Small-series car body shops move pressed inner panels from pallets to welding fixtures. The panels are light enough for two people but awkward, and the work strains backs and dents parts. They need a hand-guided lifting manipulator on a column, with a vacuum gripper that carries the weight while one operator walks the panel into place and turns it from upright to flat. A small handling workshop with ordinary machines builds it to order.

The roof can't carry loads and the floor may not be drilled, so the manipulator must stand free. Its stations lie on a half circle. While a panel is held at the middle station, overhead tools work at arm height on both sides, so the arms must then keep to a lane between them. The hall is dry and indoors; the panels carry a film of oil. Loss of air or current must not drop the panel.

| Need | Target or limit |
|---|---|
| Lifting capacity, gripper included | 80 kg |
| Daily panel | 1,524 x 1,555 mm, 1 mm steel, 12 kg, with windows |
| Heaviest panel | 30 kg, centre of mass within 100 mm of the grip's middle |
| Reach from the column | at least 4.2 m |
| Middle lane, panel held | places from 1.5 m outward; arms within 1.0 m of its centre line |
| Lift of a flat panel | floor to 1.2 m |
| Vertical speed, also if the panel is lost | at most 0.6 m/s |
| Tilt | 90 degrees within 5 s |
| Push to walk the load | at most 80 N |
| Floor space | 1.35 x 1.35 m |
| Height | at most 3.1 m |
| Mass, for the hall's truck | at most 3,000 kg |
| Stability at full reach | 1.5 times the tipping moment |
| Supply | air at 6 bar; 24 V DC, 15 A |
| Standards | EN 14238, EN 13155 |
| Volume | 20 a year |
| Works cost | at most €25,000 |

# The design

**1. The load that governs: 80 kg, far out to the side**

I choose 4.7 m of reach, half a metre over the target. I estimate the inner, middle and outer links at 108, 40 and 71 kg. With the jib straight, the moments are:

- Shoulder: 80 x 4.7 + 108 x 0.94 + 40 x 2.8 + 71 x 3.9 = 866 kg m, or 8.5 kN m.
- Elbow: 80 x 2.55 + 40 x 0.65 + 71 x 1.75 = 354 kg m, or 3.5 kN m.
- Wrist: 1.3 kN m.

**2. Three links, because of the lane**

Two links of 2.1 m would just reach 4.2 m. For a place 1.5 m out, though, their elbow stands √(2.1² − 0.75²) = 1.96 m to the side, among the tools. With clearly unequal links, the elbow stands off centre by the whole shorter link at some place in the lane. That link may then be 1.0 m at most, and with 3.2 m for the other they can't come nearer than 2.2 m.

Links of 2,150, 1,300 and 1,250 mm solve it. The inner link points up the lane with its elbow 0.8 m off centre, and the other two fold back from there.

The middle link hangs under the inner one, and the outer link sits on top of the middle one. Hung below instead, the outer link would cost over 300 mm of lifting height. The price is that outer and inner links share a level, so rubber pads guard the tip.

**3. Hands swing the jib**

Three driven pivots would need motors, reducers and safety controls, which the cost aim doesn't allow. The operator pushes, and friction caps stop drift. At elbow and wrist each gives 2,900 N x 0.35 x 55 mm = 56 N m; at the wrist that is 56 / 1.25 = 45 N at the ropes.

The shoulder has two caps, and its axis stands 195 mm in front of the column's, so a panel 1.5 m out has a lever of only 1.3 m. At full force the two would take 112 / 1.3 = 86 N there, over the 80 N allowed. Their disc springs are therefore squeezed by 0.2 mm each instead of 0.4 mm, to half the force. That makes 56 / 1.3 = 43 N close in, and 56 / 4.7 = 12 N with the jib straight. The screw sets the friction.

**4. Standing free on 1.2 m**

The feet stand 545 mm from the centre. Over that edge, load and links tip with about 700 kg m. Base and column, about 2,230 kg, resist with 2,230 x 0.545 = 1,215 kg m, a factor of 1.7.

Four steel slabs of 920 x 1,160 x 50 mm supply 1,675 kg of this. Concrete filling the whole inside of the base would weigh about 670 kg, and the jib would tip. A taller base at the full 1.35 m could work with concrete, but it needs pouring and curing time; flame-cut plate needs neither. Four plugged M20 threads in the top slab take hoist rings.

**5. Column and pivots**

- The column is a 160 x 160 x 8 mm section in S355. With the jib forward it bends at about 42 MPa; with the jib at 45 degrees its corner sees about 55 MPa.
- The inner beam, 120 x 160 x 6 mm, sees about 65 MPa beside its conduit hole at the gusset's end.
- The shoulder has two 30211 taper roller bearings about 800 mm apart, so each takes about 11 kN.
- Elbow and wrist have little height. Their posts are stepped: 80 mm in a 32916 bearing at the root, 55 mm in a 30211 at the nut. At the elbow's root, 3.47 kN m / 50,300 mm³ = 69 MPa. The fillet concentrates this to an estimated 160 MPa, so the posts are 42CrMo4.

**6. A lift that lies inside the outer link**

An upright cylinder with 1.2 m of stroke would stand through the 3.1 m ceiling above the jib. Hung below, it would use up the lifting height. I lay the cylinder in the outer link's 180 x 140 x 5 mm tube and let ropes turn its pull downward.

With two falls the stroke is 600 mm. Cylinder and run-out rod then need about 1,330 mm before any sheave, in a tube 1,430 mm long. Four falls cut the stroke to 400 mm and give 1,600 mm at the hook.

- Needed: 785 N x 4 = 3,140 N at the piston.
- Given: a 100 mm bore with a 25 mm rod has 7,363 mm². At 6 bar, less 5% friction, it pulls about 4,190 N.
- Two 4 mm ropes carry 393 N each; their terminals hold 9 kN. The sheaves measure 90 mm across the rope, 22 rope diameters.
- A 2.8 mm vent on the piston's free side chokes the outflow at about 0.5 m/s on the ropes, should the panel be lost. The air there must first be compressed, so the gripper first jumps past the 0.6 m/s allowed; this miss is open, see the check below.
- A holding valve on the cylinder port is closed at rest and contains a hose-burst insert.

**7. Gripping and tilting**

Six 125 mm cups reach the panel's flat areas on adjustable struts. An upright panel hangs by friction. With an assumed coefficient of 0.3 that is 6 x 400 N x 0.3 = 720 N against 294 N for 30 kg hanging centrally, a factor of 2.4. Oil can lower it, and twofold safety needs 0.25. Handbooks give about 0.1 for oily sheet: that is 240 N, and the 30 kg panel slides off. Padded hooks on the cup frame must carry an upright panel's lower edge; how they get under it on the pallet and clear the fixtures is to be worked out, and their weight cuts the payload and loads the tilt drive. The model below has neither these hooks nor the oil given under speed, and it can't be released before both are in. A check valve and a 1.25 l reservoir keep the vacuum if the supply fails. Release takes two buttons and a switch that senses a set-down load.

I take the 30 kg panel's centre as 180 mm in front of the tilt axis and 100 mm to one side of it. That is a lever of 206 mm, which makes 61 N m; the cup frame adds about 12 N m. A bought 24 V worm gear motor gives 100 N m and 25 degrees per second. Its worm locks itself, so no brake is needed.

**8. Processes for twenty a year**

No piece repays a casting pattern or press tool.

- Links and column: sawn hollow section and cut plate, welded. Bearing seats and pads are finished after welding, because heat moves them.
- Posts, hubs, pins and sheaves: turned.
- Cylinder caps and clamps: milled from aluminium plate.
- Covers and control box: laser-cut and bent.
- Bought: bearings, gear motor, valves, ejector, cups, switches, rope terminals.

**9. Air and current across three pivots**

The supply runs down a duct on the column to a shut-off valve and a fused inlet. One 25 mm conduit passes through the inner and middle links and hangs in a loop at each pivot. Three lines and the holding valve's thin lead follow the outer link's side to a manifold at the tip. Coiled lines drop to the yoke, and a second conduit leads to the control box. Swivel stops protect it.

**Making and assembly**

1. Weld the base round its ballast; weld the column, face its pads and bolt it down.
2. Weld the inner link, then bore and face its mast plates in line. Fit stubs, blocks and bearings, and bolt the blocks over dowels to the column.
3. Close the elbow bearings in the middle link on the bench.
4. Slide cylinder and pulley block into the outer link. Press and preload the wrist bearings with this link on its back, so that the press force runs into the table.
5. Hoist middle and outer links together, lift the elbow post into its sleeve, and screw on the cap.
6. Build the gripper, reeve the ropes, hang it, and set both balance pressures.

**Service**

- Ropes are inspected through a hand hole in the outer link, and changed through it and the opened tip; one end has a swageless terminal, so a plain rope end can be threaded.
- Pivot bearings are packed for life.
- Friction caps are reset with a spanner.

**Check against the brief**

- Capacity 80 kg: met; about 1,050 N at 6 bar against 785 N.
- Panel 30 kg: met by weight without the hooks; the 43 kg gripper leaves 37 kg, so they may weigh 7 kg at most. Grip on oily steel is missed without the hooks: below a friction of 0.12 an upright 30 kg panel would slip, which section 7 expects. With them it is to be tested.
- Daily panel: met for size and weight, with six cups on adjustable struts; its grip on oil is to be tested too.
- Loss of air or current: to be tested; the holding valve and the vacuum reserve are there for it. How long 1.25 l last against leaks at the cups must be worked out first.
- Reach: met, 4.7 m. Half circle of stations: met, the shoulder turns 180 degrees between its buffers.
- Lane: met for a held panel; the arms can stay within about 0.9 m. While the panel is walked in to the nearest places, the outer link swings out to about 1.4 m; the buyer has yet to say whether the tools can be clear of it then.
- Flat lift: met, about 1.32 m. An upright panel's lower edge rises only 725 mm, because its top stops 39 mm under the link.
- Speed: missed if a heavy panel is lost. The vent holds steady motion to an estimated 0.5 m/s, but in the first jump 294 N drive the 43 kg gripper at 6.8 m/s², past 0.6 m/s within 30 mm. The piston's free side must hold oil instead of air and press it out through a flow limiter; size, weight and drag are to be worked out, then tested with a lost load.
- Tilt: met without the hooks, 3.6 s plus ramps; they may add 100 - 61 - 12 = 27 N m at most, which is still to be checked.
- Push: open. Close in, if the whole jib turns, the eased shoulder caps take 43 N, which leaves 80 - 43 = 37 N to start the load. Pushed straight out along the lane, though, the elbow has a lever of only 0.8 m: its cap alone takes 56 / 0.8 = 70 N and leaves 10 N. The springs at elbow and wrist must be eased too; whether that is enough, and whether the jib drifts, a trial must show. Stretched straight, the jib is at a dead point and needs a push from the side.
- Floor space: met, 1.2 x 1.2 m. Height: met, 2.73 m.
- Mass: met by estimate, 2,500 kg.
- Stability: met by calculation, 1.7; an overload test follows.
- Supply: met, 6 bar and 10.3 A peak.
- Standards: open. EN 13155 asks for a vacuum warning that also works without supply; the buzzer runs on the 24 V and needs a battery of its own. The rest is to be checked clause by clause, then tested.
- Volume: not shown. The processes suit 20 a year, but the workshop's hours for each are to be worked out.
- Cost: not costed. Hand-swung links, stock sections and the bought gear motor serve it; parts and hours must be priced against the €25,000 before release.

One trade-off and two more open points remain. The cups stand 304 mm in front of the ropes, so the gripper pitches: an estimated 3 degrees forward with the daily panel and 7 degrees back when empty. A row of holes moves the hanging point for heavier parts. With the elbow folded beyond about 150 degrees, the outer link's bare flank can be pushed against the column; it needs a rubber pad there, which isn't in the model yet. And under folded arms an upright panel must be carried lower, because the middle link's underside lies over 170 mm below the outer link's. Nothing yet keeps the lift from pressing the panel against it, so a height limit must be designed in.

design.py (build123d, millimetres) builds the pieces and their assembly, and ends with product, the parts list, where each made piece names the folder of its shop programs. Its other words: bodies: what moves as one, the first standing still; joins: how the copies of a body hold; joints: a tree, each at 0 in the pose drawn; stops: copies that meet at the end of a range; couples: gears, screws, belts and cables; cables: drawn only; order: each copy with the way it comes from, and how far; show: about six seconds of the product at work; carries: the load of its use; yearly: how many are made in a year; spec: the ratings, loads, sizes and flows of such a product; drives: what moves each axis; tools: tool points with their payload. Part 1 of 5:

FILE: design.py
"""Column manipulator for 80 kg: a folding jib of three links, a twin-rope air balancer and a tilting vacuum gripper."""
import functools
import math

from build123d import *


X, Y, Z = Vector(1, 0, 0), Vector(0, 1, 0), Vector(0, 0, 1)
UP, DOWN = (Align.CENTER, Align.CENTER, Align.MIN), (Align.CENTER, Align.CENTER, Align.MAX)
SIDES = (-1, 1)
PITCH = {3: 0.5, 4: 0.7, 5: 0.8, 6: 1, 8: 1.25, 10: 1.5, 12: 1.75, 16: 2, 20: 2.5}  # ISO 261 coarse threads
TAP_DRILL = {3: 2.5, 4: 3.3, 5: 4.2, 6: 5, 8: 6.8, 10: 8.5, 12: 10.2, 16: 14, 20: 17.5}
CLEAR = {3: 3.4, 4: 4.5, 5: 5.5, 6: 6.6, 8: 9, 10: 11, 12: 13.5, 16: 17.5, 20: 22}  # ISO 273 medium
G14, G14_PITCH, G14_DRILL = 13.16, 1.337, 11.8  # ISO 228 G1/4 port
GLAND_THREAD, GLAND_PITCH, CONDUIT = 32, 1.5, 25  # EN 60423 M32 entry


def drilled(at, along, d, depth, **more):
    return dict(at=tuple(at), along=tuple(along), d=d, depth=depth, **more)


def tapped(at, along, m, thread):
    """A blind tapped hole, drilled three pitches deeper than its thread."""
    return drilled(at, along, TAP_DRILL[m], thread + 3 * PITCH[m], tap=m, tap_depth=thread)


def tapped_through(at, along, m, wall):
    return drilled(at, along, TAP_DRILL[m], wall + 4 * PITCH[m], tap=m, tap_depth=wall + 2 * PITCH[m])


def port(at, along, depth, thread=10):
    return drilled(at, along, G14_DRILL, depth, tap=G14, pitch=G14_PITCH, tap_depth=thread)


def grid(x, y):
    return [(i * x, j * y) for j in SIDES for i in SIDES]


def polar(r, angle):
    return r * math.cos(math.radians(angle)), r * math.sin(math.radians(angle))


def ring_of(pcd, count, first=0):
    return [polar(pcd / 2, first + 360 * k / count) for k in range(count)]


# ---- Axes and pose
COLUMN_Y, SHOULDER_OFFSET = 400, 195
INNER_L, MIDDLE_L, OUTER_L = 2150, 1300, 1250
SHOULDER_ANGLE, ELBOW_ANGLE, WRIST_ANGLE, SWIVEL_ANGLE = -10.5, -151.5, 24, 8
LIFT, FALLS, PAID_OUT = 1600, 4, 360  # stroke and reeving; the ropes are so long that the upright panel stops 39 under the outer link
STROKE = LIFT / FALLS

# ---- Base
BASE, BASE_TOP, DECK_T, WALL_T, WALL_GAP = 1200, 250, 10, 8, 14
FOOT_H, FOOT_D, FOOT_AT, FLOOR_T = 20, 90, 545, 20
WALL_H = BASE_TOP - DECK_T - WALL_GAP
SLAB_X, SLAB_Y, SLAB_T, SLABS = 920, 1160, 50, 4  # steel ballast
KEY_HOLE = 14  # lets a key down to each levelling foot
FOOT_BOLTS = grid(128, 55) + grid(55, 128)
LIFTING_POINTS = grid(300, 200)  # M20 for four swivel hoist rings, plugged in use
DECK_HOLES = [(x, y + COLUMN_Y) for x, y in FOOT_BOLTS] + LIFTING_POINTS
FLOOR_HOLES = [tapped_through((x, y, FLOOR_T), -Z, 20, FLOOR_T) for x, y in grid(FOOT_AT, FOOT_AT)]
TOP_SLAB_HOLES = [tapped_through((x, y, SLAB_T), -Z, 20, SLAB_T) for x, y in DECK_HOLES]

# ---- Column
COLUMN, COLUMN_WALL, COLUMN_TOP, CAP_T = 160, 8, 2730, 6
FOOT_PLATE, FOOT_PLATE_T, RIB_W, RIB_H, RIB_T = 330, 25, 75, 200, 10
COLUMN_Z = BASE_TOP + FOOT_PLATE_T
COLUMN_L = COLUMN_TOP - CAP_T - COLUMN_Z
PAD_W, PAD_H, PAD_T, FACING = 180, 120, 28, 2  # FACING comes off pads and mast plates after welding
STOP_BAR_W, STOP_BAR_H, STOP_BAR_T, STOP_AT, BUFFER_D, BUFFER_H = 280, 60, 15, 115, 50, 40
DUCT, DUCT_WALL, DUCT_Z, DUCT_L, DUCT_X, DUCT_Y = 50, 2, 600, 2100, -110, -35
LUG_W, LUG_H, LUG_T, LUG_PITCH, LUG_FIRST = 50, 40, 8, 330, 60
LUG_LEVELS = [LUG_FIRST + k * LUG_PITCH for k in range(7)]
DUCT_HOLES = [drilled((0, -DUCT / 2, z), Y, d, depth) for d, depth in ((CLEAR[6], DUCT + 3), (12, 8)) for z in LUG_LEVELS]  # the heads pass through the front
LUG_HOLES = [tapped_through((DUCT_X + COLUMN / 2, 0, LUG_T), -Z, 6, LUG_T)]
SERVICE_Z, SERVICE_SCREWS, TERMINAL_Z, TERMINAL_SCREWS = 1000, 60, 1320, 45
COLUMN_HOLES = [tapped_through((COLUMN / 2, s * y, z - COLUMN_Z), -X, 6, COLUMN_WALL) for y, z in ((SERVICE_SCREWS, SERVICE_Z), (TERMINAL_SCREWS, TERMINAL_Z)) for s in SIDES]

# ---- The three pivots: at each threaded end a taper roller bearing 30211 (ISO 355), lock nut KM11 and tab washer MB11 (DIN 981, 5406)
POST, SEAT, BEARING_T, ABUTMENT = 55, 100, 22.75, 90  # the abutment's bore clears the cage, and leaves the cup's back free for a drift
JOURNAL, SEAT_BORE, POST_PITCH, POST_THREAD, RELIEF_D, RELIEF_W = 55.02, 99.98, 2, 15, 52, 4
NUT_D, NUT_H, TAB_T, TAB_D, TAB_SLOT, TAB_DEPTH, TAB_END = 75, 11, 1.5, 81, 8, 2.5, 18
CONE_AT = 15.25  # from the end of a post to the back of the cone under its nut
SEAL_H, LEAD, SEAT_DEPTH = 10, 1, 35
SHIELD_T = 0.3  # a sheet-steel ring behind each cone keeps the grease in the bearing and off the brake
POST_OUT = CONE_AT + BEARING_T - SEAT_DEPTH  # each post stands out of its housing by so much
# A dowelled cap closes each pivot, and disc springs press its lining on the housing: 2900 N x 0.35 x 55 mm = 56 N m, set by the screw.
BRAKE_D, BRAKE_T, LINING_BORE, LINING_T, DOWEL_AT, DOWEL_D, DOWEL_IN = 118, 10, 102, 5, 17, 10, 14
DISC_D, DISC_BORE, DISC_T, DISC_FITTED, DISCS = 25, 12.2, 1.5, 1.64, 3  # DIN 2093 A 25, 2.05 high when free
DISC_EASED = 1.855  # the two shoulder caps are set to half the force, 28 N m each, so that a panel close in can still be pushed
POST_END_HOLES = [tapped((0, 0, 0), Z, 12, 24)] + [drilled((0, s * DOWEL_AT, 0), Z, DOWEL_D - 0.2, DOWEL_IN, ream=DOWEL_D) for s in SIDES]
BRAKE_HOLES = [drilled((0, 0, 0), Z, CLEAR[12], BRAKE_T + 5)] + [drilled((0, s * DOWEL_AT, 0), Z, DOWEL_D + 0.3, BRAKE_T + 4) for s in SIDES]


def post_end():
    """Outline (r, z) of the threaded end that all posts share."""
    return [(0, 0), (POST / 2 - 1.5, 0), (POST / 2, 1.5), (POST / 2, POST_THREAD), (RELIEF_D / 2, POST_THREAD), (RELIEF_D / 2, POST_THREAD + RELIEF_W), (JOURNAL / 2 - LEAD, POST_THREAD + RELIEF_W), (JOURNAL / 2, POST_THREAD + RELIEF_W + LEAD)]


# ---- Shoulder
BLOCK_T, BLOCK_R, BLOCK_FLANGE, BLOCK_FILLET = 70, 59, 25, 11
BLOCK_BACK = SHOULDER_OFFSET - COLUMN / 2 - PAD_T
BLOCK_BOLTS, SPOT_FACE, BLOCK_DOWELS = grid(76, 20), 20, 40
SHOULDER_Z, BLOCK_GAP = 2200, 710  # middle of the upright hub, and the room between the blocks
BLOCK_HOLES = [drilled((x, BLOCK_BACK, BLOCK_T / 2 + z), -Y, CLEAR[12], BLOCK_FLANGE + 12) for x, z in BLOCK_BOLTS] + [drilled((s * BLOCK_DOWELS, BLOCK_BACK, BLOCK_T / 2), -Y, DOWEL_D - 0.2, DOWEL_IN, ream=DOWEL_D + 0.03) for s in SIDES]
PAD_HOLES = [tapped_through((x, y, PAD_T), -Z, 12, PAD_T) for x, y in BLOCK_BOLTS] + [drilled((s * BLOCK_DOWELS, 0, PAD_T), -Z, DOWEL_D - 0.2, DOWEL_IN, ream=DOWEL_D) for s in SIDES]
MAST, MAST_WALL, MAST_L, MAST_PLATE, MAST_PLATE_T, MAST_PLATE_R = 140, 8, 540, 130, 18, 11
# Both mast plates are faced and bored in line on the welded link; the stubs are piloted and screwed there.
STUB_NECK, STUB_FLANGE, STUB_FLANGE_T, STUB_SPIGOT, STUB_SPIGOT_L, STUB_FILLET, STUB_SCREWS = 70, 120, 14, 60, 12, 3, ring_of(96, 6)
JOURNAL_END, NECK_AT, POST_FIT = 42, 56, 0.02
STUB_ROOT = POST_OUT + BLOCK_T + (BLOCK_GAP - MAST_L) / 2 - MAST_PLATE_T
STUB_COLLAR, STUB_L = STUB_ROOT - STUB_FLANGE_T, STUB_ROOT + STUB_SPIGOT_L
STUB_OUTLINE = post_end() + [(JOURNAL / 2, JOURNAL_END), (STUB_NECK / 2, NECK_AT), (STUB_NECK / 2, STUB_COLLAR), (STUB_FLANGE / 2, STUB_COLLAR), (STUB_FLANGE / 2, STUB_ROOT),
                             (STUB_SPIGOT / 2 - POST_FIT, STUB_ROOT), (STUB_SPIGOT / 2 - POST_FIT, STUB_L - LEAD), (STUB_SPIGOT / 2 - POST_FIT - LEAD, STUB_L), (0, STUB_L)]
STUB_HOLES = [drilled((x, y, STUB_COLLAR), Z, CLEAR[10], STUB_FLANGE_T + 5) for x, y in STUB_SCREWS]
MAST_PLATE_HOLES = [tapped_through((x, y, MAST_PLATE_T), -Z, 10, MAST_PLATE_T) for x, y in STUB_SCREWS]

# ---- Inner link
INNER_W, INNER_H, INNER_WALL, INNER_Z, INNER_END = 120, 160, 6, 2380, INNER_L + 62
GUSSET_L, GUSSET_H, GUSSET_T = 260, 350, 10
HANGER_X, HANGER_SPAN, HANGER_DROP, HANGER_D, HANGER_R = 490, 180, 50, 14, 22
GROMMET_HOLE = 30
INNER_WAYS = [(315, 28), (INNER_L - 270, 0)]  # where the conduit goes in, and where it comes out clear of the folded middle link
SLEEVE_D, SLEEVE_L, SLEEVE_MOUTH, POST_CAP_T, POST_SCREWS = 100, INNER_H + 12, 1.5, 10, ring_of(56, 4, 45)
SLEEVE_HOLE, SLEEVE_FIT_L, SLEEVE_RELIEF = SLEEVE_D + 0.3, 144, 81
POST_CAP_HOLES = [drilled((x, y, POST_CAP_T), -Z, CLEAR[10], POST_CAP_T + 5, countersink=22.4) for x, y in POST_SCREWS]

# ---- Middle link
MIDDLE_W, MIDDLE_H, MIDDLE_WALL, MIDDLE_Z, MIDDLE_START = 100, 140, 6, 2215, 48
HUB_D, HUB_H, COPE_D = 130, 150, 130.2  # welded all round: fillets on the notched flanges, and the V that each sawn web leaves filled
MIDDLE_WAYS, MIDDLE_PLUG = [(620, 0), (MIDDLE_L - 160, 0)], (410, 0)
BUMPER_AT, BUMPER_D, BUMPER_H, BUMPER_SLEEVE, BUMPER_PLATE_L, BUMPER_PLATE_T, BUMPER_SCREWS = 410, 100, 60, 45, 200, 12, 75
MIDDLE_HOLES = [tapped_through((BUMPER_AT + s * BUMPER_SCREWS, 0, MIDDLE_H / 2), -Z, 6, MIDDLE_WALL) for s in SIDES] + [drilled((BUMPER_AT, 0, MIDDLE_H / 2), -Z, CLEAR[12], 14)]
BUMPER_PLATE_HOLES = [drilled((s * BUMPER_SCREWS, 0, BUMPER_PLATE_T), -Z, CLEAR[6], BUMPER_PLATE_T + 4, countersink=13.5) for s in SIDES] + [tapped_through((0, 0, BUMPER_PLATE_T), -Z, 12, BUMPER_PLATE_T)]
POST_Z = MIDDLE_Z - HUB_H / 2 - POST_OUT  # lower end of the elbow and wrist posts
# Elbow and wrist posts are stepped like stub axles, with a taper roller bearing 32916 at the root. The elbow's 3.5 kN m give 70 MPa there,
# and 160 MPa in the fillet, where 42CrMo4 endures 260.
ROOT, ROOT_JOURNAL, ROOT_SEAT_BORE, ROOT_BEARING_T, ROOT_ABUTMENT, ROOT_SEAT_DEPTH, ABUTMENT_L = 80, 80.02, 109.93, 20, 102, 24, 15
POST_SHOULDER, POST_FILLET, ROOT_SEAT_L = 88, 1, 22
POST_STEP = POST_OUT + HUB_H - ROOT_SEAT_DEPTH + ROOT_BEARING_T + SHIELD_T
POST_TAPER = [(JOURNAL / 2, JOURNAL_END), (ROOT_JOURNAL / 2, POST_STEP - ROOT_SEAT_L)]
POST_OUTLINE = post_end() + POST_TAPER + [(ROOT_JOURNAL / 2, POST_STEP), (POST_SHOULDER / 2, POST_STEP)]
ELBOW_COLLAR = INNER_Z - SLEEVE_L / 2 - POST_Z
ELBOW_TOP = ELBOW_COLLAR + SLEEVE_L - 0.5  # short of the cap, whose screws draw the collar against the sleeve
ELBOW_POST_OUTLINE = POST_OUTLINE + [(POST_SHOULDER / 2, ELBOW_COLLAR), (ROOT / 2 - POST_FIT, ELBOW_COLLAR), (ROOT / 2 - POST_FIT, ELBOW_TOP - 2 * LEAD), (ROOT / 2 - POST_FIT - 2 * LEAD, ELBOW_TOP), (0, ELBOW_TOP)]
ELBOW_POST_HOLES = [tapped((x, y, ELBOW_TOP), -Z, 10, 24) for x, y in POST_SCREWS]

# ---- Outer link
FLANGE_T, FLANGE_SPIGOT, SPIGOT_H, FLANGE_SCREWS = 12, 40, 8, ring_of(108, 6)
SADDLE_Z, SADDLE_T, SADDLE_REAR, SADDLE_FRONT = MIDDLE_Z + HUB_H / 2 + 2 + FLANGE_T, 15, -130, 415
WRIST_TOP = SADDLE_Z - POST_Z
WRIST_POST_OUTLINE = POST_OUTLINE + [(POST_SHOULDER / 2, WRIST_TOP - FLANGE_T), (HUB_D / 2, WRIST_TOP - FLANGE_T), (HUB_D / 2, WRIST_TOP),
                                     (FLANGE_SPIGOT / 2 - POST_FIT, WRIST_TOP), (FLANGE_SPIGOT / 2 - POST_FIT, WRIST_TOP + SPIGOT_H - LEAD), (FLANGE_SPIGOT / 2 - POST_FIT - LEAD, WRIST_TOP + SPIGOT_H), (0, WRIST_TOP + SPIGOT_H)]
WRIST_POST_HOLES = [tapped_through((x, y, WRIST_TOP), -Z, 10, FLANGE_T) for x, y in FLANGE_SCREWS]
OUTER_W, OUTER_H, OUTER_WALL, OUTER_REAR, OUTER_TIP = 180, 140, 5, -155, OUTER_L + 25
OUTER_Z = SADDLE_Z + SADDLE_T + OUTER_H / 2
FLOOR = OUTER_WALL - OUTER_H / 2  # the tube's floor, from its axis
WRIST_STOP_AT, WRIST_BUFFER_D, WRIST_BUFFER_L = 150, 40, 42
GLAND_AT = (275, 60)
COVER_T, COVER_R, COVER_LEG, COVER_SCREW_IN, COVER_SCREW_Z = 4, 4, 28, 18, 42
COVER_W, COVER_H, COVER_LEG_H = OUTER_W - 2 * OUTER_WALL - 0.4, OUTER_H - 2 * OUTER_WALL - 1, 118  # the covers and the tip axle are fitted to each tube
LINE_D, LINE_Y, LINE_LEVELS = 10, 102, (0, 25, 50)  # lift air, supply air and 24 V along the link's side
HOLD_LEAD, HOLD_LEAD_AT = 4, (95, 58)  # the holding valve's lead lies behind the top line
SLOT_X, SLOT_L, SLOT_W = 330, 80, 16
CLIP_AT, CLIP_W, CLIP_H, CLIP_T = (450, 815), 20, 76, 25
CLIP_SCREWS = [(a + b) / 2 for a, b in zip(LINE_LEVELS, LINE_LEVELS[1:])]
CLIP_HOLES = [drilled((-CLIP_W / 2, z - LINE_LEVELS[1], LINE_Y - OUTER_W / 2), X, LINE_D + 0.5, CLIP_W + 4) for z in LINE_LEVELS] + [drilled((0, z - LINE_LEVELS[1], CLIP_T), -Z, CLEAR[5], CLIP_T + 3) for z in CLIP_SCREWS]
CLIP_HOLES += [drilled((-CLIP_W / 2, HOLD_LEAD_AT[1] - LINE_LEVELS[1], HOLD_LEAD_AT[0] - OUTER_W / 2), X, HOLD_LEAD + 0.5, CLIP_W + 4)]
MANIFOLD_Y, MANIFOLD_Z, MANIFOLD_T, MANIFOLD_SCREWS = (-60, 120), (-17, 65), 30, [(s * 40, 25) for s in SIDES]
MANIFOLD_HOLES = ([port((LINE_Y, z, end), way, MANIFOLD_T / 2 + 1) for z in LINE_LEVELS[:2] for end, way in ((0, Z), (MANIFOLD_T, -Z))] + [drilled((LINE_Y, LINE_LEVELS[2], MANIFOLD_T), -Z, LINE_D, MANIFOLD_T + 4)]
                  + [drilled((x, y, MANIFOLD_T), -Z, CLEAR[6], MANIFOLD_T + 3) for x, y in MANIFOLD_SCREWS] + [drilled((*HOLD_LEAD_AT, MANIFOLD_T), -Z, HOLD_LEAD, MANIFOLD_T + 2)])
FENDER_L, FENDER_W, FENDER_T, FENDER_RUBBER, FENDER_NOSE, FENDER_BARE = 70, 50, 6, 12, 8, 28  # rubber pads at the tip meet the inner link before tube and fittings do
FENDER_SCREWS = [(MANIFOLD_T / 2, z - LINE_LEVELS[1]) for z in CLIP_SCREWS]
FENDER_X = OUTER_TIP - 52
MANIFOLD_END_HOLES = [tapped((MANIFOLD_Y[1], z, MANIFOLD_T / 2), -X, 6, 13) for z in CLIP_SCREWS]
HATCH_X, HATCH_L, HATCH_W, HATCH_R = 930, 260, 96, 16  # a hand hole in the far side, at the rope anchors and the run-out block
HATCH_COVER_L, HATCH_COVER_W, HATCH_COVER_T, HATCH_SCREWS = 300, 116, 2, grid(140, 45)
COVER_HOLES = [tapped_through((s * COVER_W / 2, j * COVER_SCREW_Z, -COVER_SCREW_IN), -s * X, 4, COVER_T) for s in SIDES for j in SIDES]
TIP_COVER_HOLES = COVER_HOLES + [drilled((x, y, 0), -Z, CLEAR[6], COVER_T + 3) for x, y in MANIFOLD_SCREWS]
KEEPER_L, KEEPER_H, KEEPER_T, KEEPER_UP = 150, 50, 16, 20  # takes the manifold's screws, and keeps slack ropes on the tip sheaves
KEEPER_HOLES = [tapped_through((x, y - KEEPER_UP, KEEPER_T), -Z, 6, KEEPER_T) for x, y in MANIFOLD_SCREWS]

# ---- Balancer: a single-acting cylinder and a pulley block inside the outer link
BORE, BARREL_D, ROD_D, PISTON_L, PISTON_D, PISTON_BOSS, BOSS_H = 100, 110, 25, 37, 99.4, 45, 2
CUSHION_D, CUSHION_BORE, CUSHION_T = 70, 46, 5  # a polyurethane ring ends the stroke each way
REAR_CAP_X, REAR_CAP_T, REAR_SPIGOT, FRONT_CAP_T, FRONT_SPIGOT, SPIGOT_D = -115, 25, 5, 40, 15, 99.9
CAP_W, CAP_H, CAP_CORNER = OUTER_W - 2 * OUTER_WALL - 3, OUTER_H - 2 * OUTER_WALL - 3, 6
CAP_DROP = FLOOR + CAP_H / 2  # the caps stand on the tube's floor
BARREL_X = REAR_CAP_X + REAR_CAP_T
BARREL_L = REAR_SPIGOT + PISTON_L - BOSS_H + 2 * CUSHION_T + STROKE + FRONT_SPIGOT
FRONT_CAP_X = BARREL_X + BARREL_L
TIE_RODS, TIE_ROD_L, TIE_ROD_IN = grid(46, 46), 520, 18
CAP_BOLT_Y, SADDLE_BOLTS_X = 68, (45, 220)
CAP_BOLTS = [(x, s * CAP_BOLT_Y) for x in (REAR_CAP_X + REAR_CAP_T / 2, FRONT_CAP_X + FRONT_CAP_T / 2) for s in SIDES]
SADDLE_BOLTS = [(x, s * CAP_BOLT_Y) for x in SADDLE_BOLTS_X for s in SIDES]
CAP_RING, CAP_GROOVE_D, CAP_GROOVE_W, CAP_GROOVE_AT = 3, 95.2, 4, 5
PISTON_RING, PISTON_GROOVE_D, PISTON_GROOVE_W, PISTON_GROOVE_AT, BAND_D, BAND_W, BAND_AT = 3.5, 89, 4.2, 24, 96.9, 10, 6
GLIDE_BORE, GLIDE_D, GLIDE_W = 95.2, BORE - 0.1, 4  # a PTFE ring slides in the anodised barrel, and the O-ring lies still under it (ISO 7425-1 groove)
ROD_SOCKET, PISTON_HEAD_ROOM, PISTON_HEAD_D, BARREL_LEAD, CROSS_HEAD_D, SKID_HEAD_D, ROD_WAY, SEAL_ROOM = 10, 12, 22, 1.5, 20, 13, 26, 30.5
ROD_SEAL_D, ROD_SEAL_H, BUSH_L, BUSH_FLANGE, BUSH_FLANGE_T, BUSH_SCREWS = 33, 5, 25, 60, 8, ring_of(47, 3, 90)
PASSAGE, PASSAGE_AT = 5, 40  # the air's way from the port to the rod's side of the piston
VENT, VENT_AT, VENT_L, VENT_WAY = 2.8, -42, 10, 6  # the other side breathes here; the flow chokes at about 0.5 m/s on the ropes, but if a heavy panel is lost, the gripper first jumps past 0.6 m/s
PORT_H = LINE_Y - CAP_W / 2
REAR_CAP_HOLES = ([drilled((x, y, 0), Z, CLEAR[10], REAR_CAP_T + 5) for x, y in TIE_RODS] + [drilled((0, VENT_AT, 0), Z, VENT_WAY, REAR_CAP_T + REAR_SPIGOT - VENT_L), drilled((0, VENT_AT, REAR_CAP_T + REAR_SPIGOT), -Z, VENT, VENT_L + 2)]
                  + [tapped((s * CAP_BOLT_Y, FLOOR, REAR_CAP_T / 2), Y, 10, 20) for s in SIDES])
FRONT_CAP_HOLES = ([tapped((x, y, 0), Z, 10, 22) for x, y in TIE_RODS] + [tapped((s * CAP_BOLT_Y, FLOOR, FRONT_CAP_T / 2), Y, 10, 20) for s in SIDES] + [tapped((x, y, FRONT_CAP_T), -Z, 5, 14) for x, y in BUSH_SCREWS]
                   + [port((CAP_W / 2, 0, FRONT_CAP_T / 2), -X, CAP_W / 2 - PASSAGE_AT + 3), drilled((PASSAGE_AT, 0, -FRONT_SPIGOT), Z, PASSAGE, FRONT_SPIGOT + FRONT_CAP_T / 2)])
BUSH_HOLES = [drilled((x, y, BUSH_FLANGE_T), -Z, CLEAR[5], BUSH_FLANGE_T + 3) for x, y in BUSH_SCREWS]
ROD_L = 498
ROD_HOLES = [tapped((0, 0, z), way, 12, 32) for z, way in ((0, Z), (ROD_L, -Z))]
PISTON_X = BARREL_X + REAR_SPIGOT + CUSHION_T + PAID_OUT / FALLS
ROD_X = PISTON_X + PISTON_L - ROD_SOCKET
CROSS_X = ROD_X + ROD_L - ROD_SOCKET
CROSS_W, CROSS_H, CROSS_L, CROSS_WEB, CROSS_AXLE = 82, 60, 80, 30, 58
SKID_L, SKID_H, SKID_SCREWS, SKID_SINK = 50, -FLOOR - CROSS_H / 2 - 0.8, 28, 12
ROPE, SHEAVE_PITCH, SHEAVE_D, SHEAVE_W = 4, 90, 98, 14
GROOVE_R, GROOVE_ANGLE = 2.2, 45  # DIN 15061 rope groove
AXLE, BALL_OD, BALL_W, SPACER_D, SPACER_L = 17, 35, 10, 22, 6  # ball bearing 6003
SHEAVE_Y = [CROSS_W / 2 + SPACER_L + BALL_W / 2 + k * (SPACER_L + BALL_W) for k in range(2)]
ROPE_Y, CLIP_Y = SHEAVE_Y[1], SHEAVE_Y[1] + BALL_W / 2
SHEAVE_SEAT, SHEAVE_BORE, SPACER_BORE, SLEEVE_BORE, BUSH_BORE = 35.04, 31, 17.2, 18, 25.06
CIRCLIP_D, CIRCLIP_W = 16.2, 1.1  # DIN 471 groove
BLOCK_AXLE_L, TIP_AXLE_L = 154, OUTER_W - 2 * OUTER_WALL - 0.1
BLOCK_AXLE_X, TIP_AXLE_X = CROSS_X + CROSS_AXLE, OUTER_L - SHEAVE_PITCH / 2
GUARD_D, GUARD_L, GUARD_IN, GUARD_ANGLE = 6, 50, 14, 22  # pins behind the moving sheaves keep slack ropes in their grooves
GUARDS = [(y, CROSS_AXLE - back) for j in SIDES for back, y in [polar(SHEAVE_D / 2 + 1 + GUARD_D / 2, j * GUARD_ANGLE)]]
GUARD_HOLES = [drilled((s * CROSS_W / 2, y, z), -s * X, GUARD_D - 0.2, GUARD_IN, ream=GUARD_D) for s in SIDES for y, z in GUARDS]
CROSS_HOLES = [drilled((0, 0, CROSS_L), -Z, CLEAR[12], CROSS_L + 5), drilled((-CROSS_W / 2, 0, CROSS_AXLE), X, AXLE - 0.3, CROSS_W + 7, ream=AXLE + 0.02)] + [tapped((s * SKID_SCREWS, -CROSS_H / 2, SKID_L / 2), Y, 6, 14) for s in SIDES]
TIP_AXLE_HOLES = [tapped((0, 0, s * TIP_AXLE_L / 2), -s * Z, 8, 18) for s in SIDES]
ANCHOR_X, ANCHOR_T, ANCHOR_PIN, ANCHOR_AXIS, ANCHOR_L = 1010, 8, 20, 7, 56
GUIDE_HOLE, GUIDE_FLANGE, GUIDE_BORE, GUIDE_L, GUIDE_FLANGE_T, GUIDE_D, GUIDE_CLIP_AT = 17.5, 22, 7, 9, 3, 17, OUTER_WALL + 0.5  # each rope is threaded from below by its plain end
OUTER_HOLES = ([drilled((x, y, -OUTER_H / 2), Z, CLEAR[10], 10) for x, y in CAP_BOLTS + [(ANCHOR_X, s * SHEAVE_Y[0]) for s in SIDES]]
               + [tapped_through((x, y, -OUTER_H / 2), Z, 5, OUTER_WALL) for x, y in SADDLE_BOLTS] + [drilled((*GLAND_AT, -OUTER_H / 2), Z, 25, 13), drilled((WRIST_STOP_AT, 0, -OUTER_H / 2), Z, CLEAR[16], 11)]
               + [drilled((OUTER_L, s * ROPE_Y, -OUTER_H / 2), Z, GUIDE_HOLE, 11) for s in SIDES] + [tapped_through((HATCH_X + x, -OUTER_W / 2, z), Y, 5, OUTER_WALL) for x, z in HATCH_SCREWS]
               + [drilled((TIP_AXLE_X, s * OUTER_W / 2, 0), -s * Y, 8.2, 9) for s in SIDES] + [tapped_through((FENDER_X + x, -OUTER_W / 2, z), Y, 6, OUTER_WALL) for x, z in FENDER_SCREWS]
               + [drilled((x, s * OUTER_W / 2, j * COVER_SCREW_Z), -s * Y, CLEAR[4], 8) for x in (OUTER_REAR + COVER_SCREW_IN, OUTER_TIP - COVER_SCREW_IN) for s in SIDES for j in SIDES]
               + [tapped_through((x, OUTER_W / 2, z), -Y, 5, OUTER_WALL) for x in CLIP_AT for z in CLIP_SCREWS] + [drilled((FRONT_CAP_X + FRONT_CAP_T / 2, OUTER_W / 2, 0), -Y, 22, 12)])
SADDLE_HOLES = [drilled((x, y, SADDLE_T), -Z, CLEAR[10], SADDLE_T + 5, countersink=22.4) for x, y in FLANGE_SCREWS] + [tapped_through((WRIST_STOP_AT, 0, 0), Z, 16, SADDLE_T)] + [drilled((x, y, 0), Z, CLEAR[m], SADDLE_T + 5) for m, spots in ((10, CAP_BOLTS), (5, SADDLE_BOLTS)) for x, y in spots]

# ---- Yoke and swivel
YOKE_Z, YOKE_T, YOKE_W, YOKE_REAR, YOKE_FRONT = 1598, 12, 200, -74, 30
HOLDER_AT, HOLDER_W, HOLDER_T, HOLDER_H, HOLDER_AXIS, HOLDER_SCREWS = (-42, 82), 56, 26, 52, 28, 21
STUD_D, STUD_L, STUD_THREAD, SWAGE_L = 12, 110, 25, 45
SWIVEL_STOP_R, PEG_Z = 56, 85
HOUSING_D, HOUSING_H, HOUSING_Z, HOUSING_SPIGOT, HOUSING_SPIGOT_H, HOUSING_POCKET, THRUST_SEAT = 96, 100, 1495, 50, 4, 38, 65
PIN_D, PIN_HEAD, PIN_HEAD_T, PIN_THREAD_L, THRUST_D, THRUST_H, THRUST_STEP, SWIVEL_BUSH_D, SWIVEL_BUSH_L = 20, 32, 10, 44, 35, 10, 3.5, 23, 21.5  # thrust ball bearing 51104
PIN_Z = HOUSING_Z + THRUST_SEAT - THRUST_H - PIN_HEAD_T
PIN_STEP = YOKE_Z - PIN_Z
HOUSING_BEVEL, PIN_THREAD = 6, 16
PIN_TAIL_D, PIN_TAIL_L, PIN_FLATS = 12, 10, 10  # a spanner holds the pin here while its nut is drawn to 50 N m
PIN_L = PIN_STEP + PIN_THREAD_L + PIN_TAIL_L
CROSS_PIN_D, CROSS_PIN_L, CROSS_PIN_AT = 4, 26, 37.5  # keeps the nut from running off
PIN_HOLES = [drilled((-PIN_THREAD / 2, 0, PIN_STEP + CROSS_PIN_AT), X, CROSS_PIN_D, PIN_THREAD + 2)]
HOUSING_SCREWS = ring_of(72, 4, 45)
HOUSING_HOLES = [tapped((x, y, 0), Z, 8, 20) for x, y in HOUSING_SCREWS] + [tapped((0, -HOUSING_D / 2, PEG_Z), Y, 10, 20)]
YOKE_HOLES = ([drilled((0, 0, YOKE_T), -Z, 16.2, YOKE_T + 6), tapped_through((-SWIVEL_STOP_R, 0, YOKE_T), -Z, 12, YOKE_T)] + [drilled((0, s * ROPE_Y, YOKE_T), -Z, CLEAR[8], YOKE_T + 4) for s in SIDES]
              + [drilled((HOLDER_AT[0] + s * HOLDER_SCREWS, HOLDER_AT[1], YOKE_T), -Z, CLEAR[5], YOKE_T + 3) for s in SIDES])
GLAND_DRILL = GLAND_THREAD - GLAND_PITCH
HOLDER_HOLES = [tapped((s * HOLDER_SCREWS, -HOLDER_AXIS, HOLDER_T / 2), Y, 5, 11) for s in SIDES]

# ---- Gripper head: x runs along the bar, y toward the panel
BAR_Y, BAR_Z, DRIVE_SLOPE = 150, 1160, 8
CHEEK_GAP, CHEEK_T, CHEEK_R = 112, 8, 8
CHEEK_OUTLINE = [(-85, 1495), (40, 1495), (70, 1470), (92, 1322), (20, 1306), (20, 1292), (95, 1283), (212, 1195), (212, 1135), (185, 1098), (120, 1092), (95, 1058), (65, 1058), (13, 1124), (-45, 1122), (-80, 1090), (-100, 1090), (-137, 1116), (-240, 1103), (-240, 1268), (-85, 1285)]
HEAD_FRONT, HEAD_BACK, HEAD_BLOCK_T, HEAD_BLOCK_SCREWS = -80, 55, 25, (-10, 35)
# The hanging point is trimmed to the part: a row of holes lets the head block go up to 60 toward the cups. It stands at 0 for this panel, at 45 for 37 kg.
TRIM_STEP, TRIM_HOLES = 15, 8
HEAD_PLATE_T, HEAD_PLATE_H, HEAD_PLATE_SCREWS = 15, 155, (1438, 1336)
HEAD_BLOCK_Z = HOUSING_Z - HEAD_BLOCK_T
HEAD_PLATE_Z = HEAD_BLOCK_Z - HEAD_PLATE_H / 2
HEAD_BLOCK_HOLES = [drilled((x, y, 0), Z, CLEAR[8], HEAD_BLOCK_T + 4) for x, y in HOUSING_SCREWS] + [tapped((s * CHEEK_GAP / 2, HEAD_BLOCK_SCREWS[1] - k * TRIM_STEP, HEAD_BLOCK_T / 2), -s * X, 8, 16) for s in SIDES for k in range(TRIM_HOLES)]
HEAD_PLATE_HOLES = [tapped((s * CHEEK_GAP / 2, z - HEAD_PLATE_Z, HEAD_PLATE_T / 2), -s * X, 8, 20) for s in SIDES for z in HEAD_PLATE_SCREWS]
REDUCER_BOSS, REDUCER_SCREWS, WORM_OFFSET, REDUCER_R, OUTPUT_D, OUTPUT_L = 64, ring_of(95, 4, 45), 63, 66, 45, 126  # worm reducer of size 63
MOTOR, MOTOR_FRONT, MOTOR_REAR, WORM_RATIO = 108, -280, -570, 80
MOTOR_SEAM, MOTOR_SCREW_AT, RATING_PLATE_AT = 550, (21, 533), (47, 440)  # up from the worm, and back from the bar
SHAFT_D, SHAFT_L, SHAFT_END_D, KEY_W, KEY_H, KEY_L, KEY_DEPTH, SHAFT_PINS, PIN_HOLE = 30, 340, 29.8, 8, 7, 50, 4, (92, 116), 8  # DIN 6885 key
SHAFT_HOLES = [drilled((0, -SHAFT_D / 2, s * z), Y, PIN_HOLE, SHAFT_D + 4) for s in SIDES for z in SHAFT_PINS]
DISTRIBUTOR_Y, DISTRIBUTOR_Z, DISTRIBUTOR_L, DISTRIBUTOR_H, DISTRIBUTOR_PORT_Z, DISTRIBUTOR_PORTS, DISTRIBUTOR_SCREWS = -195, 1245, 84, 60, 45, (-26, 0, 26), 25
RESERVE_PORT = -40  # for the vacuum reservoir
DISTRIBUTOR_HOLES = ([port((s * CHEEK_GAP / 2, y, DISTRIBUTOR_PORT_Z), -s * X, CHEEK_GAP / 2 + 1) for s in SIDES for y in DISTRIBUTOR_PORTS] + [port((0, -DISTRIBUTOR_L / 2, DISTRIBUTOR_PORT_Z), Y, DISTRIBUTOR_L - 14)]
                     + [port((RESERVE_PORT, 0, DISTRIBUTOR_H), -Z, DISTRIBUTOR_H - DISTRIBUTOR_PORT_Z, 9)]
                     + [tapped((s * CHEEK_GAP / 2, j * DISTRIBUTOR_SCREWS, 10), -s * X, 6, 16) for s in SIDES for j in SIDES])
SENSOR_R, SENSOR_L, SENSOR_W, SENSOR_T, SENSOR_SCREW_R, SENSOR_SCREWS = 38, 40, 26, 14, 52, 8  # tilt limit sensors
SENSOR_ANGLES = (188, 82)  # each switches 8 degrees before the target stands in front of it
COLLAR_D, COLLAR_L, COLLAR_X = 60, 16, -73
CHEEK_SCREWS = ([(y, HEAD_BLOCK_Z + HEAD_BLOCK_T / 2) for y in HEAD_BLOCK_SCREWS] + [(BAR_Y + y, BAR_Z + z) for y, z in ring_of(95, 4, 45 + DRIVE_SLOPE)])
ARM_SCREWS = [(HEAD_FRONT + HEAD_PLATE_T / 2, z) for z in HEAD_PLATE_SCREWS]
BRIDGE_SCREWS = [(DISTRIBUTOR_Y + j * DISTRIBUTOR_SCREWS, DISTRIBUTOR_Z + 10) for j in SIDES]
CHEEK_HOLES = [tapped_through(Vector(SENSOR_SCREW_R, j * SENSOR_SCREWS).rotate(Axis.Z, angle), Z, 3, CHEEK_T) for angle in SENSOR_ANGLES for j in SIDES]

# ---- Arm and control box
ARM_W, ARM_H, ARM_WALL, ARM_SLOPE, ARM_Z = 60, 100, 3, 6, 1400
BOX_W, BOX_H, BOX_D, BOX_T, BOX_R, LID_T, BOX_Y, BOX_Z = 300, 175, 138, 4, 4, 2, -550, 1300
BOX_FLANGE_W, BOX_FLANGE_H, BOX_FLANGE_T, BOX_FLANGE_UP = 108, 140, 8, 42
ARM_L = (HEAD_FRONT - BOX_Y - BOX_FLANGE_T) / math.cos(math.radians(ARM_SLOPE))
ARM_WAYS = (215, 300)  # for the vacuum hose and the leads of the tilt drive
ARM_HOLES = [drilled((0, -ARM_H / 2, z), Y, GROMMET_HOLE, 12) for z in ARM_WAYS]
BOX_WAY, BOX_WAY_D, BOX_SCREWS = (0, 48), 40, [(s * 45, y) for s in SIDES for y in (-12, 70)]
BOX_FLANGE_HOLES = [tapped_through((x, y - BOX_FLANGE_UP, BOX_FLANGE_T), -Z, 6, BOX_FLANGE_T) for x, y in BOX_SCREWS]
LID_POSTS, LID_POST_D = grid(135, 73), 12
LID_POST_HOLES = [tapped((0, 0, z), way, 5, 14) for z, way in ((0, Z), (BOX_D - BOX_T, -Z))]
PANEL_HOLE, PILOT_HOLE = 22.3, 12.2  # EN 60947-5-1 mounting holes
RELEASE_AT, GRIP_AT, FLOAT_AT, CONSENT_AT = (-128, 12), (-128, -35), (-82, 12), (92, -42)
BUTTONS = [(RELEASE_AT, 180), (GRIP_AT, 180), (FLOAT_AT, 0), (CONSENT_AT, 0)]  # and how each is turned
SELECTORS_AT, PILOT_AT, LAMP_AT, STOP_BUTTON_AT = [(-25, -2), (-25, -50)], (-25, 45), (46, -11), (92, 20)
GAUGE_AT, BOX_GLAND_AT, LOAD_REGULATOR_AT = (-105, 75), (0, 75), (78, 68)  # in the top: across, and out from the back
HANDLE_AT, HANDLE_D, HANDLE_L, HANDLE_FLANGE, HANDLE_FLANGE_T, HANDLE_END_R = (-4, 95), 26, 125, 36, 5, 6
LEVER_AT, REGULATOR_AT, REGULATOR_HOLE = (22, 95), (-36, 62), 28.5
SOUND_AT, SOUND_D, SOUND_PITCH = (19, 52), 6, 10  # a grille for the buzzer in the left side
SOUND_HOLES = [(SOUND_AT[0] + (i - 3) * SOUND_PITCH, SOUND_AT[1] + (j - 2) * SOUND_PITCH, SOUND_D) for i in range(7) for j in range(5)]
REGULATOR_L, REGULATOR_PORTS, PILOT_TUBE = 46, [(-10, s * 10) for s in SIDES], 4
BOARD_AT, BOARD_W, BOARD_H, BOARD_T, BOARD_SCREWS, STANDOFF_H = (-95, -2), 86, 124, 1.6, grid(38, 57), 12
# The units on the back of the box: place, size, and the push-in ports on top (x, y, tube)
UNITS = {"Lift valve": ((35, -68), (116, 22, 40), {"switch": (-21, 0, PILOT_TUBE), "supply": (-9, 0, 8), "lift": (5, 0, 8), "ejector": (18, 0, 6),
                                                   "to loaded": (29, -5, PILOT_TUBE), "loaded": (29, 5, PILOT_TUBE), "to empty": (39, -5, PILOT_TUBE), "empty": (39, 5, PILOT_TUBE)}),
         "Ejector": ((35, -32), (116, 22, 40), {"gauge": (-12, 0, PILOT_TUBE), "vacuum": (2, 0, LINE_D), "supply": (18, 0, 6)}),
         "Set-down switch": ((0, 4), (44, 22, 28), {"lift": (12, 0, PILOT_TUBE)}),
         "Motor controller": ((100, 14), (74, 44, 26), {})}
UNIT_SCREWS = {name: [s * (size[0] / 2 - 8) for s in SIDES] for name, (_, size, _) in UNITS.items()}
PORT_DEPTH, UNIT_HEAD_ROOM = 12, 10
TANK_AT, TANK_D, TANK_L, TANK_WALL, TANK_BOSS, TANK_BOSS_H, TANK_SCREWS = (-100, 30), 90, 240, 2, 50, 12, 15  # vacuum reservoir behind the box
TERMINAL_PITCH, TERMINAL_STEP, TERMINAL_X, TERMINAL_Y = 5.08, 11.3, 35, 54
TERMINAL_ROWS = {90: ["lever", "hold coil", "tilt up", "upper limit", "tilt down", "lower limit", "direction", "raise", "raise coil"],
                 270: ["pilot lamp", "float", "float coil", "set down", "release", "consent", "blow coil", "grip", "suck coil"]}
TERMINALS = {name: (TERMINAL_X * (1 if turn == 90 else -1), (4 - k) * TERMINAL_STEP, turn) for turn, row in TERMINAL_ROWS.items() for k, name in enumerate(row)}  # x, y and turn of each two-pole block
TERMINALS |= {name: ((k - 2) * TERMINAL_STEP, -TERMINAL_Y, 0) for k, name in enumerate(["vacuum switch", "grip lamp", "load coil", "lower", "lower coil"])}
TERMINALS |= {"supply": (-20, TERMINAL_Y, 180), "drive": (-6, TERMINAL_Y, 180), "stop": (20, TERMINAL_Y, 180)}
POWER_TERMINALS = ("supply", "drive")  # these take 2.5 mm2

# ---- Bar, struts and cups: x along the bar, y up, z from the panel toward the operator
BAR_D, BAR_WALL, BAR_END, BAR_START = 40, 5, 970, OUTPUT_L / 2
BAR_HOLES = [drilled((0, -BAR_D / 2, z - BAR_START), Y, PIN_HOLE, BAR_D + 4) for z in SHAFT_PINS]
COLLAR_HOLES = [tapped_through((s * COLLAR_D / 2, 0, COLLAR_L / 2), -s * X, 6, (COLLAR_D - BAR_D) / 2) for s in SIDES]
CLAMP_W, CLAMP_T, CLAMP_PIVOT, CLAMP_FOOT, CLAMP_SCREW, CLAMP_SLIT, CLAMP_SINK, CLAMP_SINK_D, CLAMP_BORE = 46, 56, 34, -42, -31, 2, 13, 26, 40.05
CLAMP_HEAD_D, CLAMP_HEAD_SINK, COLLAR_BORE = 15, 9, 40.1
STRUT_D, STRUT_OUT, STRUTS = 20, 80, {"Long strut": 415, "Short strut": 365}
KNUCKLE_D, KNUCKLE_L = 40, STRUT_OUT - CLAMP_T / 2 + 20
CUP_HOLDER, CUP_HOLDER_FRONT, CUP_HOLDER_BACK, CUP_PORT_Z, CORNER_L, STUB_SOCKET = 30, 20, -50, -22, 56, 21
CUP_D, CUP_H, CUP_BACK_D = 125, 24, 60
CUP_PLANE = -STRUT_OUT + CUP_HOLDER_BACK - CUP_H
ARMS = [(-670, (-472, 234), "Short strut"), (-150, (-60, 335), "Short strut"), (156, (200, 360), "Short strut"), (648, (490, 355), "Long strut"), (-310, (-155, -380), "Long strut"), (375, (365, -400), "Long strut")]  # clamp, end of the strut
CORNER_ARM, CORNER_REACH = 2, 65  # this strut carries its cup on a side stub
SIDE_STUB_X = CORNER_L - CUP_HOLDER / 2 - STUB_SOCKET
SIDE_STUB_L = CORNER_REACH + CUP_HOLDER / 2 - SIDE_STUB_X


def strut_bore(at, along, through):
    return drilled(at, along, STRUT_D - 0.3, through + 8, ream=STRUT_D + 0.05)


KNUCKLE_HOLES = [strut_bore((0, -KNUCKLE_D / 2, 20), Y, KNUCKLE_D), tapped_through((0, 0, 0), Z, 8, 11)]
CUP_HOLDER_HOLES = [strut_bore((0, -CUP_HOLDER / 2, 0), Y, CUP_HOLDER), tapped_through((0, 0, CUP_HOLDER_FRONT), -Z, 8, 11), port((0, 0, CUP_HOLDER_BACK), Z, 29, 12), port((-CUP_HOLDER / 2, 0, CUP_PORT_Z), X, 16, 9)]
CORNER_HOLES = ([strut_bore((0, -CUP_HOLDER / 2, 0), Y, CUP_HOLDER), drilled((CORNER_L - CUP_HOLDER / 2, 0, 0), -X, STRUT_D + 0.1, STUB_SOCKET)] + [tapped_through((x, 0, CUP_HOLDER_FRONT), -Z, 8, 11) for x in (0, 30)])

# ---- The pressed inner panel that the gripper holds
PANEL_T, PANEL_STEPS, PANEL_R = 1, (22, 42), 45
PANEL_RIM = [(-810, -575), (-760, -400), (-740, -272), (-685, -170), (-635, 205), (-555, 360), (-270, 445), (-105, 515), (325, 760), (378, 755), (428, 660), (522, 636), (705, 642), (714, 598), (635, -50), (590, -592), (585, -755), (536, -795), (313, -765), (-17, -755), (-62, -710), (-333, -705), (-680, -714), (-738, -660)]
PANEL_RINGS = [[(-550, -550), (-570, -245), (-555, 225), (-510, 310), (-125, 402), (40, 470), (255, 515), (585, 525), (515, -50), (480, -330), (330, -620), (-75, -585)],
               [(-580, -585), (-595, -245), (-570, 228), (-520, 323), (-128, 418), (35, 490), (253, 538), (610, 548), (545, -50), (510, -340), (365, -655), (-75, -615)],
               [(-650, -625), (-635, -250), (-582, 230), (-528, 332), (-132, 440), (110, 560), (375, 595), (650, 595), (580, -50), (555, -340), (520, -715), (-60, -660)],
               [(-700, -665), (-680, -255), (-596, 232), (-538, 344), (-137, 462), (105, 590), (385, 625), (680, 622), (605, -50), (578, -345), (550, -750), (-60, -688)]]
PANEL_WINDOWS = [[(260, 235), (295, 292), (400, 308), (485, 268), (515, 185), (497, 85), (435, 65), (345, 140)], [(35, 225), (85, 285), (140, 235), (95, 150)],
                 [(200, -50), (280, -35), (358, -50), (365, -195), (292, -385), (255, -485), (175, -535), (75, -508), (55, -425), (85, -270), (140, -150)],
                 [(-515, -495), (-510, -365), (-475, -325), (-425, -358), (-380, -332), (-275, -350), (-237, -420), (-295, -512), (-425, -515)], [(-405, -240), (-340, -195), (-270, -240), (-340, -305)]]
PANEL_PILOTS = [(530, 440), (410, 335)]


# ======== Features that many pieces share
def drill(holes):
    """Drills, reams, taps and countersinks the piece in hand; a hole's depth is that of its full diameter."""
    for h in holes:
        with Locations(Plane(h["at"], z_dir=h["along"])):
            Cylinder(h.get("ream", h["d"]) / 2, h["depth"], align=UP, mode=Mode.SUBTRACT)
            with Locations((0, 0, h["depth"])):
                Cone(h["d"] / 2, 0, 0.3 * h["d"], align=UP, mode=Mode.SUBTRACT)
            if "tap" in h:
                Cylinder(h["tap"] / 2, h["tap_depth"], align=UP, mode=Mode.SUBTRACT)
            if "countersink" in h:
                Cone(h["countersink"] / 2, 0, h["countersink"] / 2, align=UP, mode=Mode.SUBTRACT)


def box_section(w, h, wall, plane=Plane.XY):
    """EN 10219 hollow section, with corners of twice the wall."""
    with BuildSketch(plane) as section:
        RectangleRounded(w, h, 2 * wall)
        RectangleRounded(w - 2 * wall, h - 2 * wall, wall, mode=Mode.SUBTRACT)
    return section.sketch


def half_section(outline):
    with BuildSketch(Plane.XZ) as section:
        Polygon(*outline, align=None)
    return section.sketch


def tab_slot():
    """The groove for the inner tab of a lock washer."""
    with BuildSketch(Plane.YZ.offset(POST / 2 - TAB_DEPTH)) as slot:
        SlotCenterToCenter(2 * TAB_END, TAB_SLOT, rotation=90)
    return slot.sketch


def step_root(post, z):
    """The inside corner of the step at this height."""
    return post.edges().filter_by(GeomType.CIRCLE).filter_by_position(Axis.Z, z - 0.1, z + 0.1).sort_by(SortBy.RADIUS)[0]


# ======== Base
def make_base_floor():
    with BuildPart() as floor:
        with BuildSketch():
            Rectangle(BASE - 2 * WALL_T, BASE - 2 * WALL_T)
        extrude(amount=FLOOR_T)
        drill(FLOOR_HOLES)
    return floor.part


def make_base_wall():
    with BuildPart() as wall:
        with BuildSketch():
            Rectangle(BASE - WALL_T, WALL_H)
        extrude(amount=WALL_T)
    return wall.part


def make_ballast_slab():
    with BuildPart() as slab:
        with BuildSketch():
            RectangleRounded(SLAB_X, SLAB_Y, 20)
        extrude(amount=SLAB_T)
    return slab.part


def make_top_slab():
    with BuildPart() as slab:
        add(make_ballast_slab())
        drill(TOP_SLAB_HOLES)
    return slab.part

def make_base_deck():
    with BuildPart() as deck:
        with BuildSketch():
            RectangleRounded(BASE, BASE, 2)
            with Locations(*DECK_HOLES):
                Circle(CLEAR[20] / 2 + 1, mode=Mode.SUBTRACT)
            with Locations(*grid(FOOT_AT, FOOT_AT)):
                Circle(KEY_HOLE / 2, mode=Mode.SUBTRACT)
        extrude(amount=DECK_T)
    return deck.part


# ======== Column
def make_column_tube():
    with BuildPart() as tube:
        extrude(box_section(COLUMN, COLUMN, COLUMN_WALL), COLUMN_L)
        drill(COLUMN_HOLES)
    return tube.part


def make_foot_plate():
    with BuildPart() as plate:
        with BuildSketch():
            RectangleRounded(FOOT_PLATE, FOOT_PLATE, 20)
            Circle(20, mode=Mode.SUBTRACT)  # vents the column
            with Locations(*FOOT_BOLTS):
                Circle(CLEAR[20] / 2, mode=Mode.SUBTRACT)
        extrude(amount=FOOT_PLATE_T)
    return plate.part


def make_foot_rib():
    with BuildPart() as rib:
        with BuildSketch():
            Polygon((12, 0), (RIB_W, 0), (RIB_W, 15), (15, RIB_H), (0, RIB_H), (0, 12), align=None)
        extrude(amount=RIB_T)
    return rib.part


def make_column_cap():
    with BuildPart() as cap:
        with BuildSketch():
            RectangleRounded(COLUMN - COLUMN_WALL, COLUMN - COLUMN_WALL, 1.5 * COLUMN_WALL)
        extrude(amount=CAP_T)
    return cap.part


def make_block_pad():
    with BuildPart() as pad:
        with BuildSketch():
            RectangleRounded(PAD_W, PAD_H, 6)
        extrude(amount=PAD_T)
        drill(PAD_HOLES)
    return pad.part


def make_stop_bar():
    with BuildPart() as bar:
        with BuildSketch():
            RectangleRounded(STOP_BAR_W, STOP_BAR_H, 10)
            with Locations(*[(s * STOP_AT, 0) for s in SIDES]):
                Circle(CLEAR[10] / 2, mode=Mode.SUBTRACT)
        extrude(amount=STOP_BAR_T)
    return bar.part


def make_duct_lug():
    with BuildPart() as lug:
        with BuildSketch() as outline:
            Rectangle(LUG_W, LUG_H, align=(Align.MAX, Align.CENTER))
            fillet(outline.vertices().group_by(Axis.X)[0], 6)
        extrude(amount=LUG_T)
        drill(LUG_HOLES)
    return lug.part


def make_duct():
    with BuildPart() as duct:
        extrude(box_section(DUCT, DUCT, DUCT_WALL), DUCT_L)
        drill(DUCT_HOLES)
    return duct.part


# ======== Shoulder and inner link
def block_outline():
    with BuildSketch() as outline:
        Circle(BLOCK_R)
        Rectangle(2 * BLOCK_R, BLOCK_BACK, align=(Align.CENTER, Align.MIN))
        with Locations((0, BLOCK_BACK)):
            Rectangle(PAD_W, BLOCK_FLANGE, align=(Align.CENTER, Align.MAX))
        fillet([v for v in outline.vertices() if abs(v.Y - BLOCK_BACK + BLOCK_FLANGE) < 0.1 and abs(v.X) < BLOCK_R + 0.1], BLOCK_FILLET)
    return outline.sketch


def make_bearing_block():
    with BuildPart() as block:
        extrude(block_outline(), BLOCK_T)
        with Locations((0, 0, BLOCK_T)):
            CounterBoreHole(ABUTMENT / 2, SEAT_BORE / 2, SEAT_DEPTH)
            Cone(SEAT / 2 - LEAD, SEAT / 2 + LEAD, 2 * LEAD, align=DOWN, mode=Mode.SUBTRACT)
        Cone(ABUTMENT / 2 + LEAD, ABUTMENT / 2 - LEAD, 2 * LEAD, align=UP, mode=Mode.SUBTRACT)  # lead-in for the seal
        drill(BLOCK_HOLES)
        for x, z in BLOCK_BOLTS:  # spot faces for the heads
            with Locations(Plane((x, BLOCK_BACK - BLOCK_FLANGE, BLOCK_T / 2 + z), z_dir=-Y)):
                Cylinder(SPOT_FACE / 2, BLOCK_FILLET + 1, align=UP, mode=Mode.SUBTRACT)
    return block.part


def make_mast():
    with BuildPart() as mast:
        extrude(box_section(MAST, MAST, MAST_WALL), MAST_L)
    return mast.part


def make_mast_plate():
    with BuildPart() as plate:
        with BuildSketch():
            RectangleRounded(MAST_PLATE, MAST_PLATE, MAST_PLATE_R)
            Circle(STUB_SPIGOT / 2, mode=Mode.SUBTRACT)
        extrude(amount=MAST_PLATE_T)
        drill(MAST_PLATE_HOLES)
    return plate.part


def make_shoulder_stub():
    with BuildPart() as stub:
        revolve(half_section(STUB_OUTLINE), Axis.Z)
        fillet(step_root(stub, STUB_COLLAR), STUB_FILLET)
        extrude(tab_slot(), 2 * TAB_DEPTH, mode=Mode.SUBTRACT)
        drill(STUB_HOLES + POST_END_HOLES)
    return stub.part


def make_inner_beam():
    with BuildPart() as beam:
        extrude(box_section(INNER_W, INNER_H, INNER_WALL, Plane.YZ.offset(MAST / 2)), INNER_END - MAST / 2)
        with Locations((INNER_L, 0, 0)):
            Cylinder(SLEEVE_HOLE / 2, 2 * INNER_H, mode=Mode.SUBTRACT)
        with Locations(*INNER_WAYS):
            Cylinder(GROMMET_HOLE / 2, INNER_H, align=DOWN, mode=Mode.SUBTRACT)
    return beam.part


def make_beam_cap():
    with BuildPart() as cap:
        with BuildSketch():
            RectangleRounded(INNER_W - INNER_WALL, INNER_H - INNER_WALL, 1.5 * INNER_WALL)
        extrude(amount=CAP_T)
    return cap.part


def make_gusset():
    with BuildPart() as gusset:
        with BuildSketch():
            Polygon((0, -12), (0, -GUSSET_H), (15, -GUSSET_H), (GUSSET_L, -15), (GUSSET_L, 0), (12, 0), align=None)
        extrude(amount=GUSSET_T)
    return gusset.part


def make_hose_hanger():
    with BuildPart() as hanger:
        with BuildLine(Plane.XZ) as path:
            FilletPolyline((-HANGER_SPAN / 2, 0), (-HANGER_SPAN / 2, -HANGER_DROP), (HANGER_SPAN / 2, -HANGER_DROP), (HANGER_SPAN / 2, 0), radius=HANGER_R)
        with BuildSketch():
            with Locations((-HANGER_SPAN / 2, 0)):
                Circle(HANGER_D / 2)
        sweep(path=path.line)
    return hanger.part


def make_elbow_sleeve():
    with BuildPart() as sleeve:
        Cylinder(SLEEVE_D / 2, SLEEVE_L, align=UP)
        chamfer(sleeve.edges().filter_by(GeomType.CIRCLE), LEAD / 2)
        with Locations((0, 0, SLEEVE_L)):
            CounterBoreHole(ROOT / 2, SLEEVE_RELIEF / 2, SLEEVE_L - SLEEVE_FIT_L)
        with Locations((0, 0, SLEEVE_FIT_L)):
            Cone(ROOT / 2 - 0.3, SLEEVE_RELIEF / 2, 2, align=DOWN, mode=Mode.SUBTRACT)
        chamfer(step_root(sleeve, 0), SLEEVE_MOUTH)  # leads the post in, and clears its fillet
    return sleeve.part


def make_elbow_post():
    with BuildPart() as post:
        revolve(half_section(ELBOW_POST_OUTLINE), Axis.Z)
        fillet([step_root(post, z) for z in (POST_STEP, ELBOW_COLLAR)], POST_FILLET)
        extrude(tab_slot(), 2 * TAB_DEPTH, mode=Mode.SUBTRACT)
        drill(ELBOW_POST_HOLES + POST_END_HOLES)
    return post.part


def make_post_cap():
    with BuildPart() as cap:
        Cylinder(SLEEVE_D / 2, POST_CAP_T, align=UP)
        drill(POST_CAP_HOLES)
    return cap.part
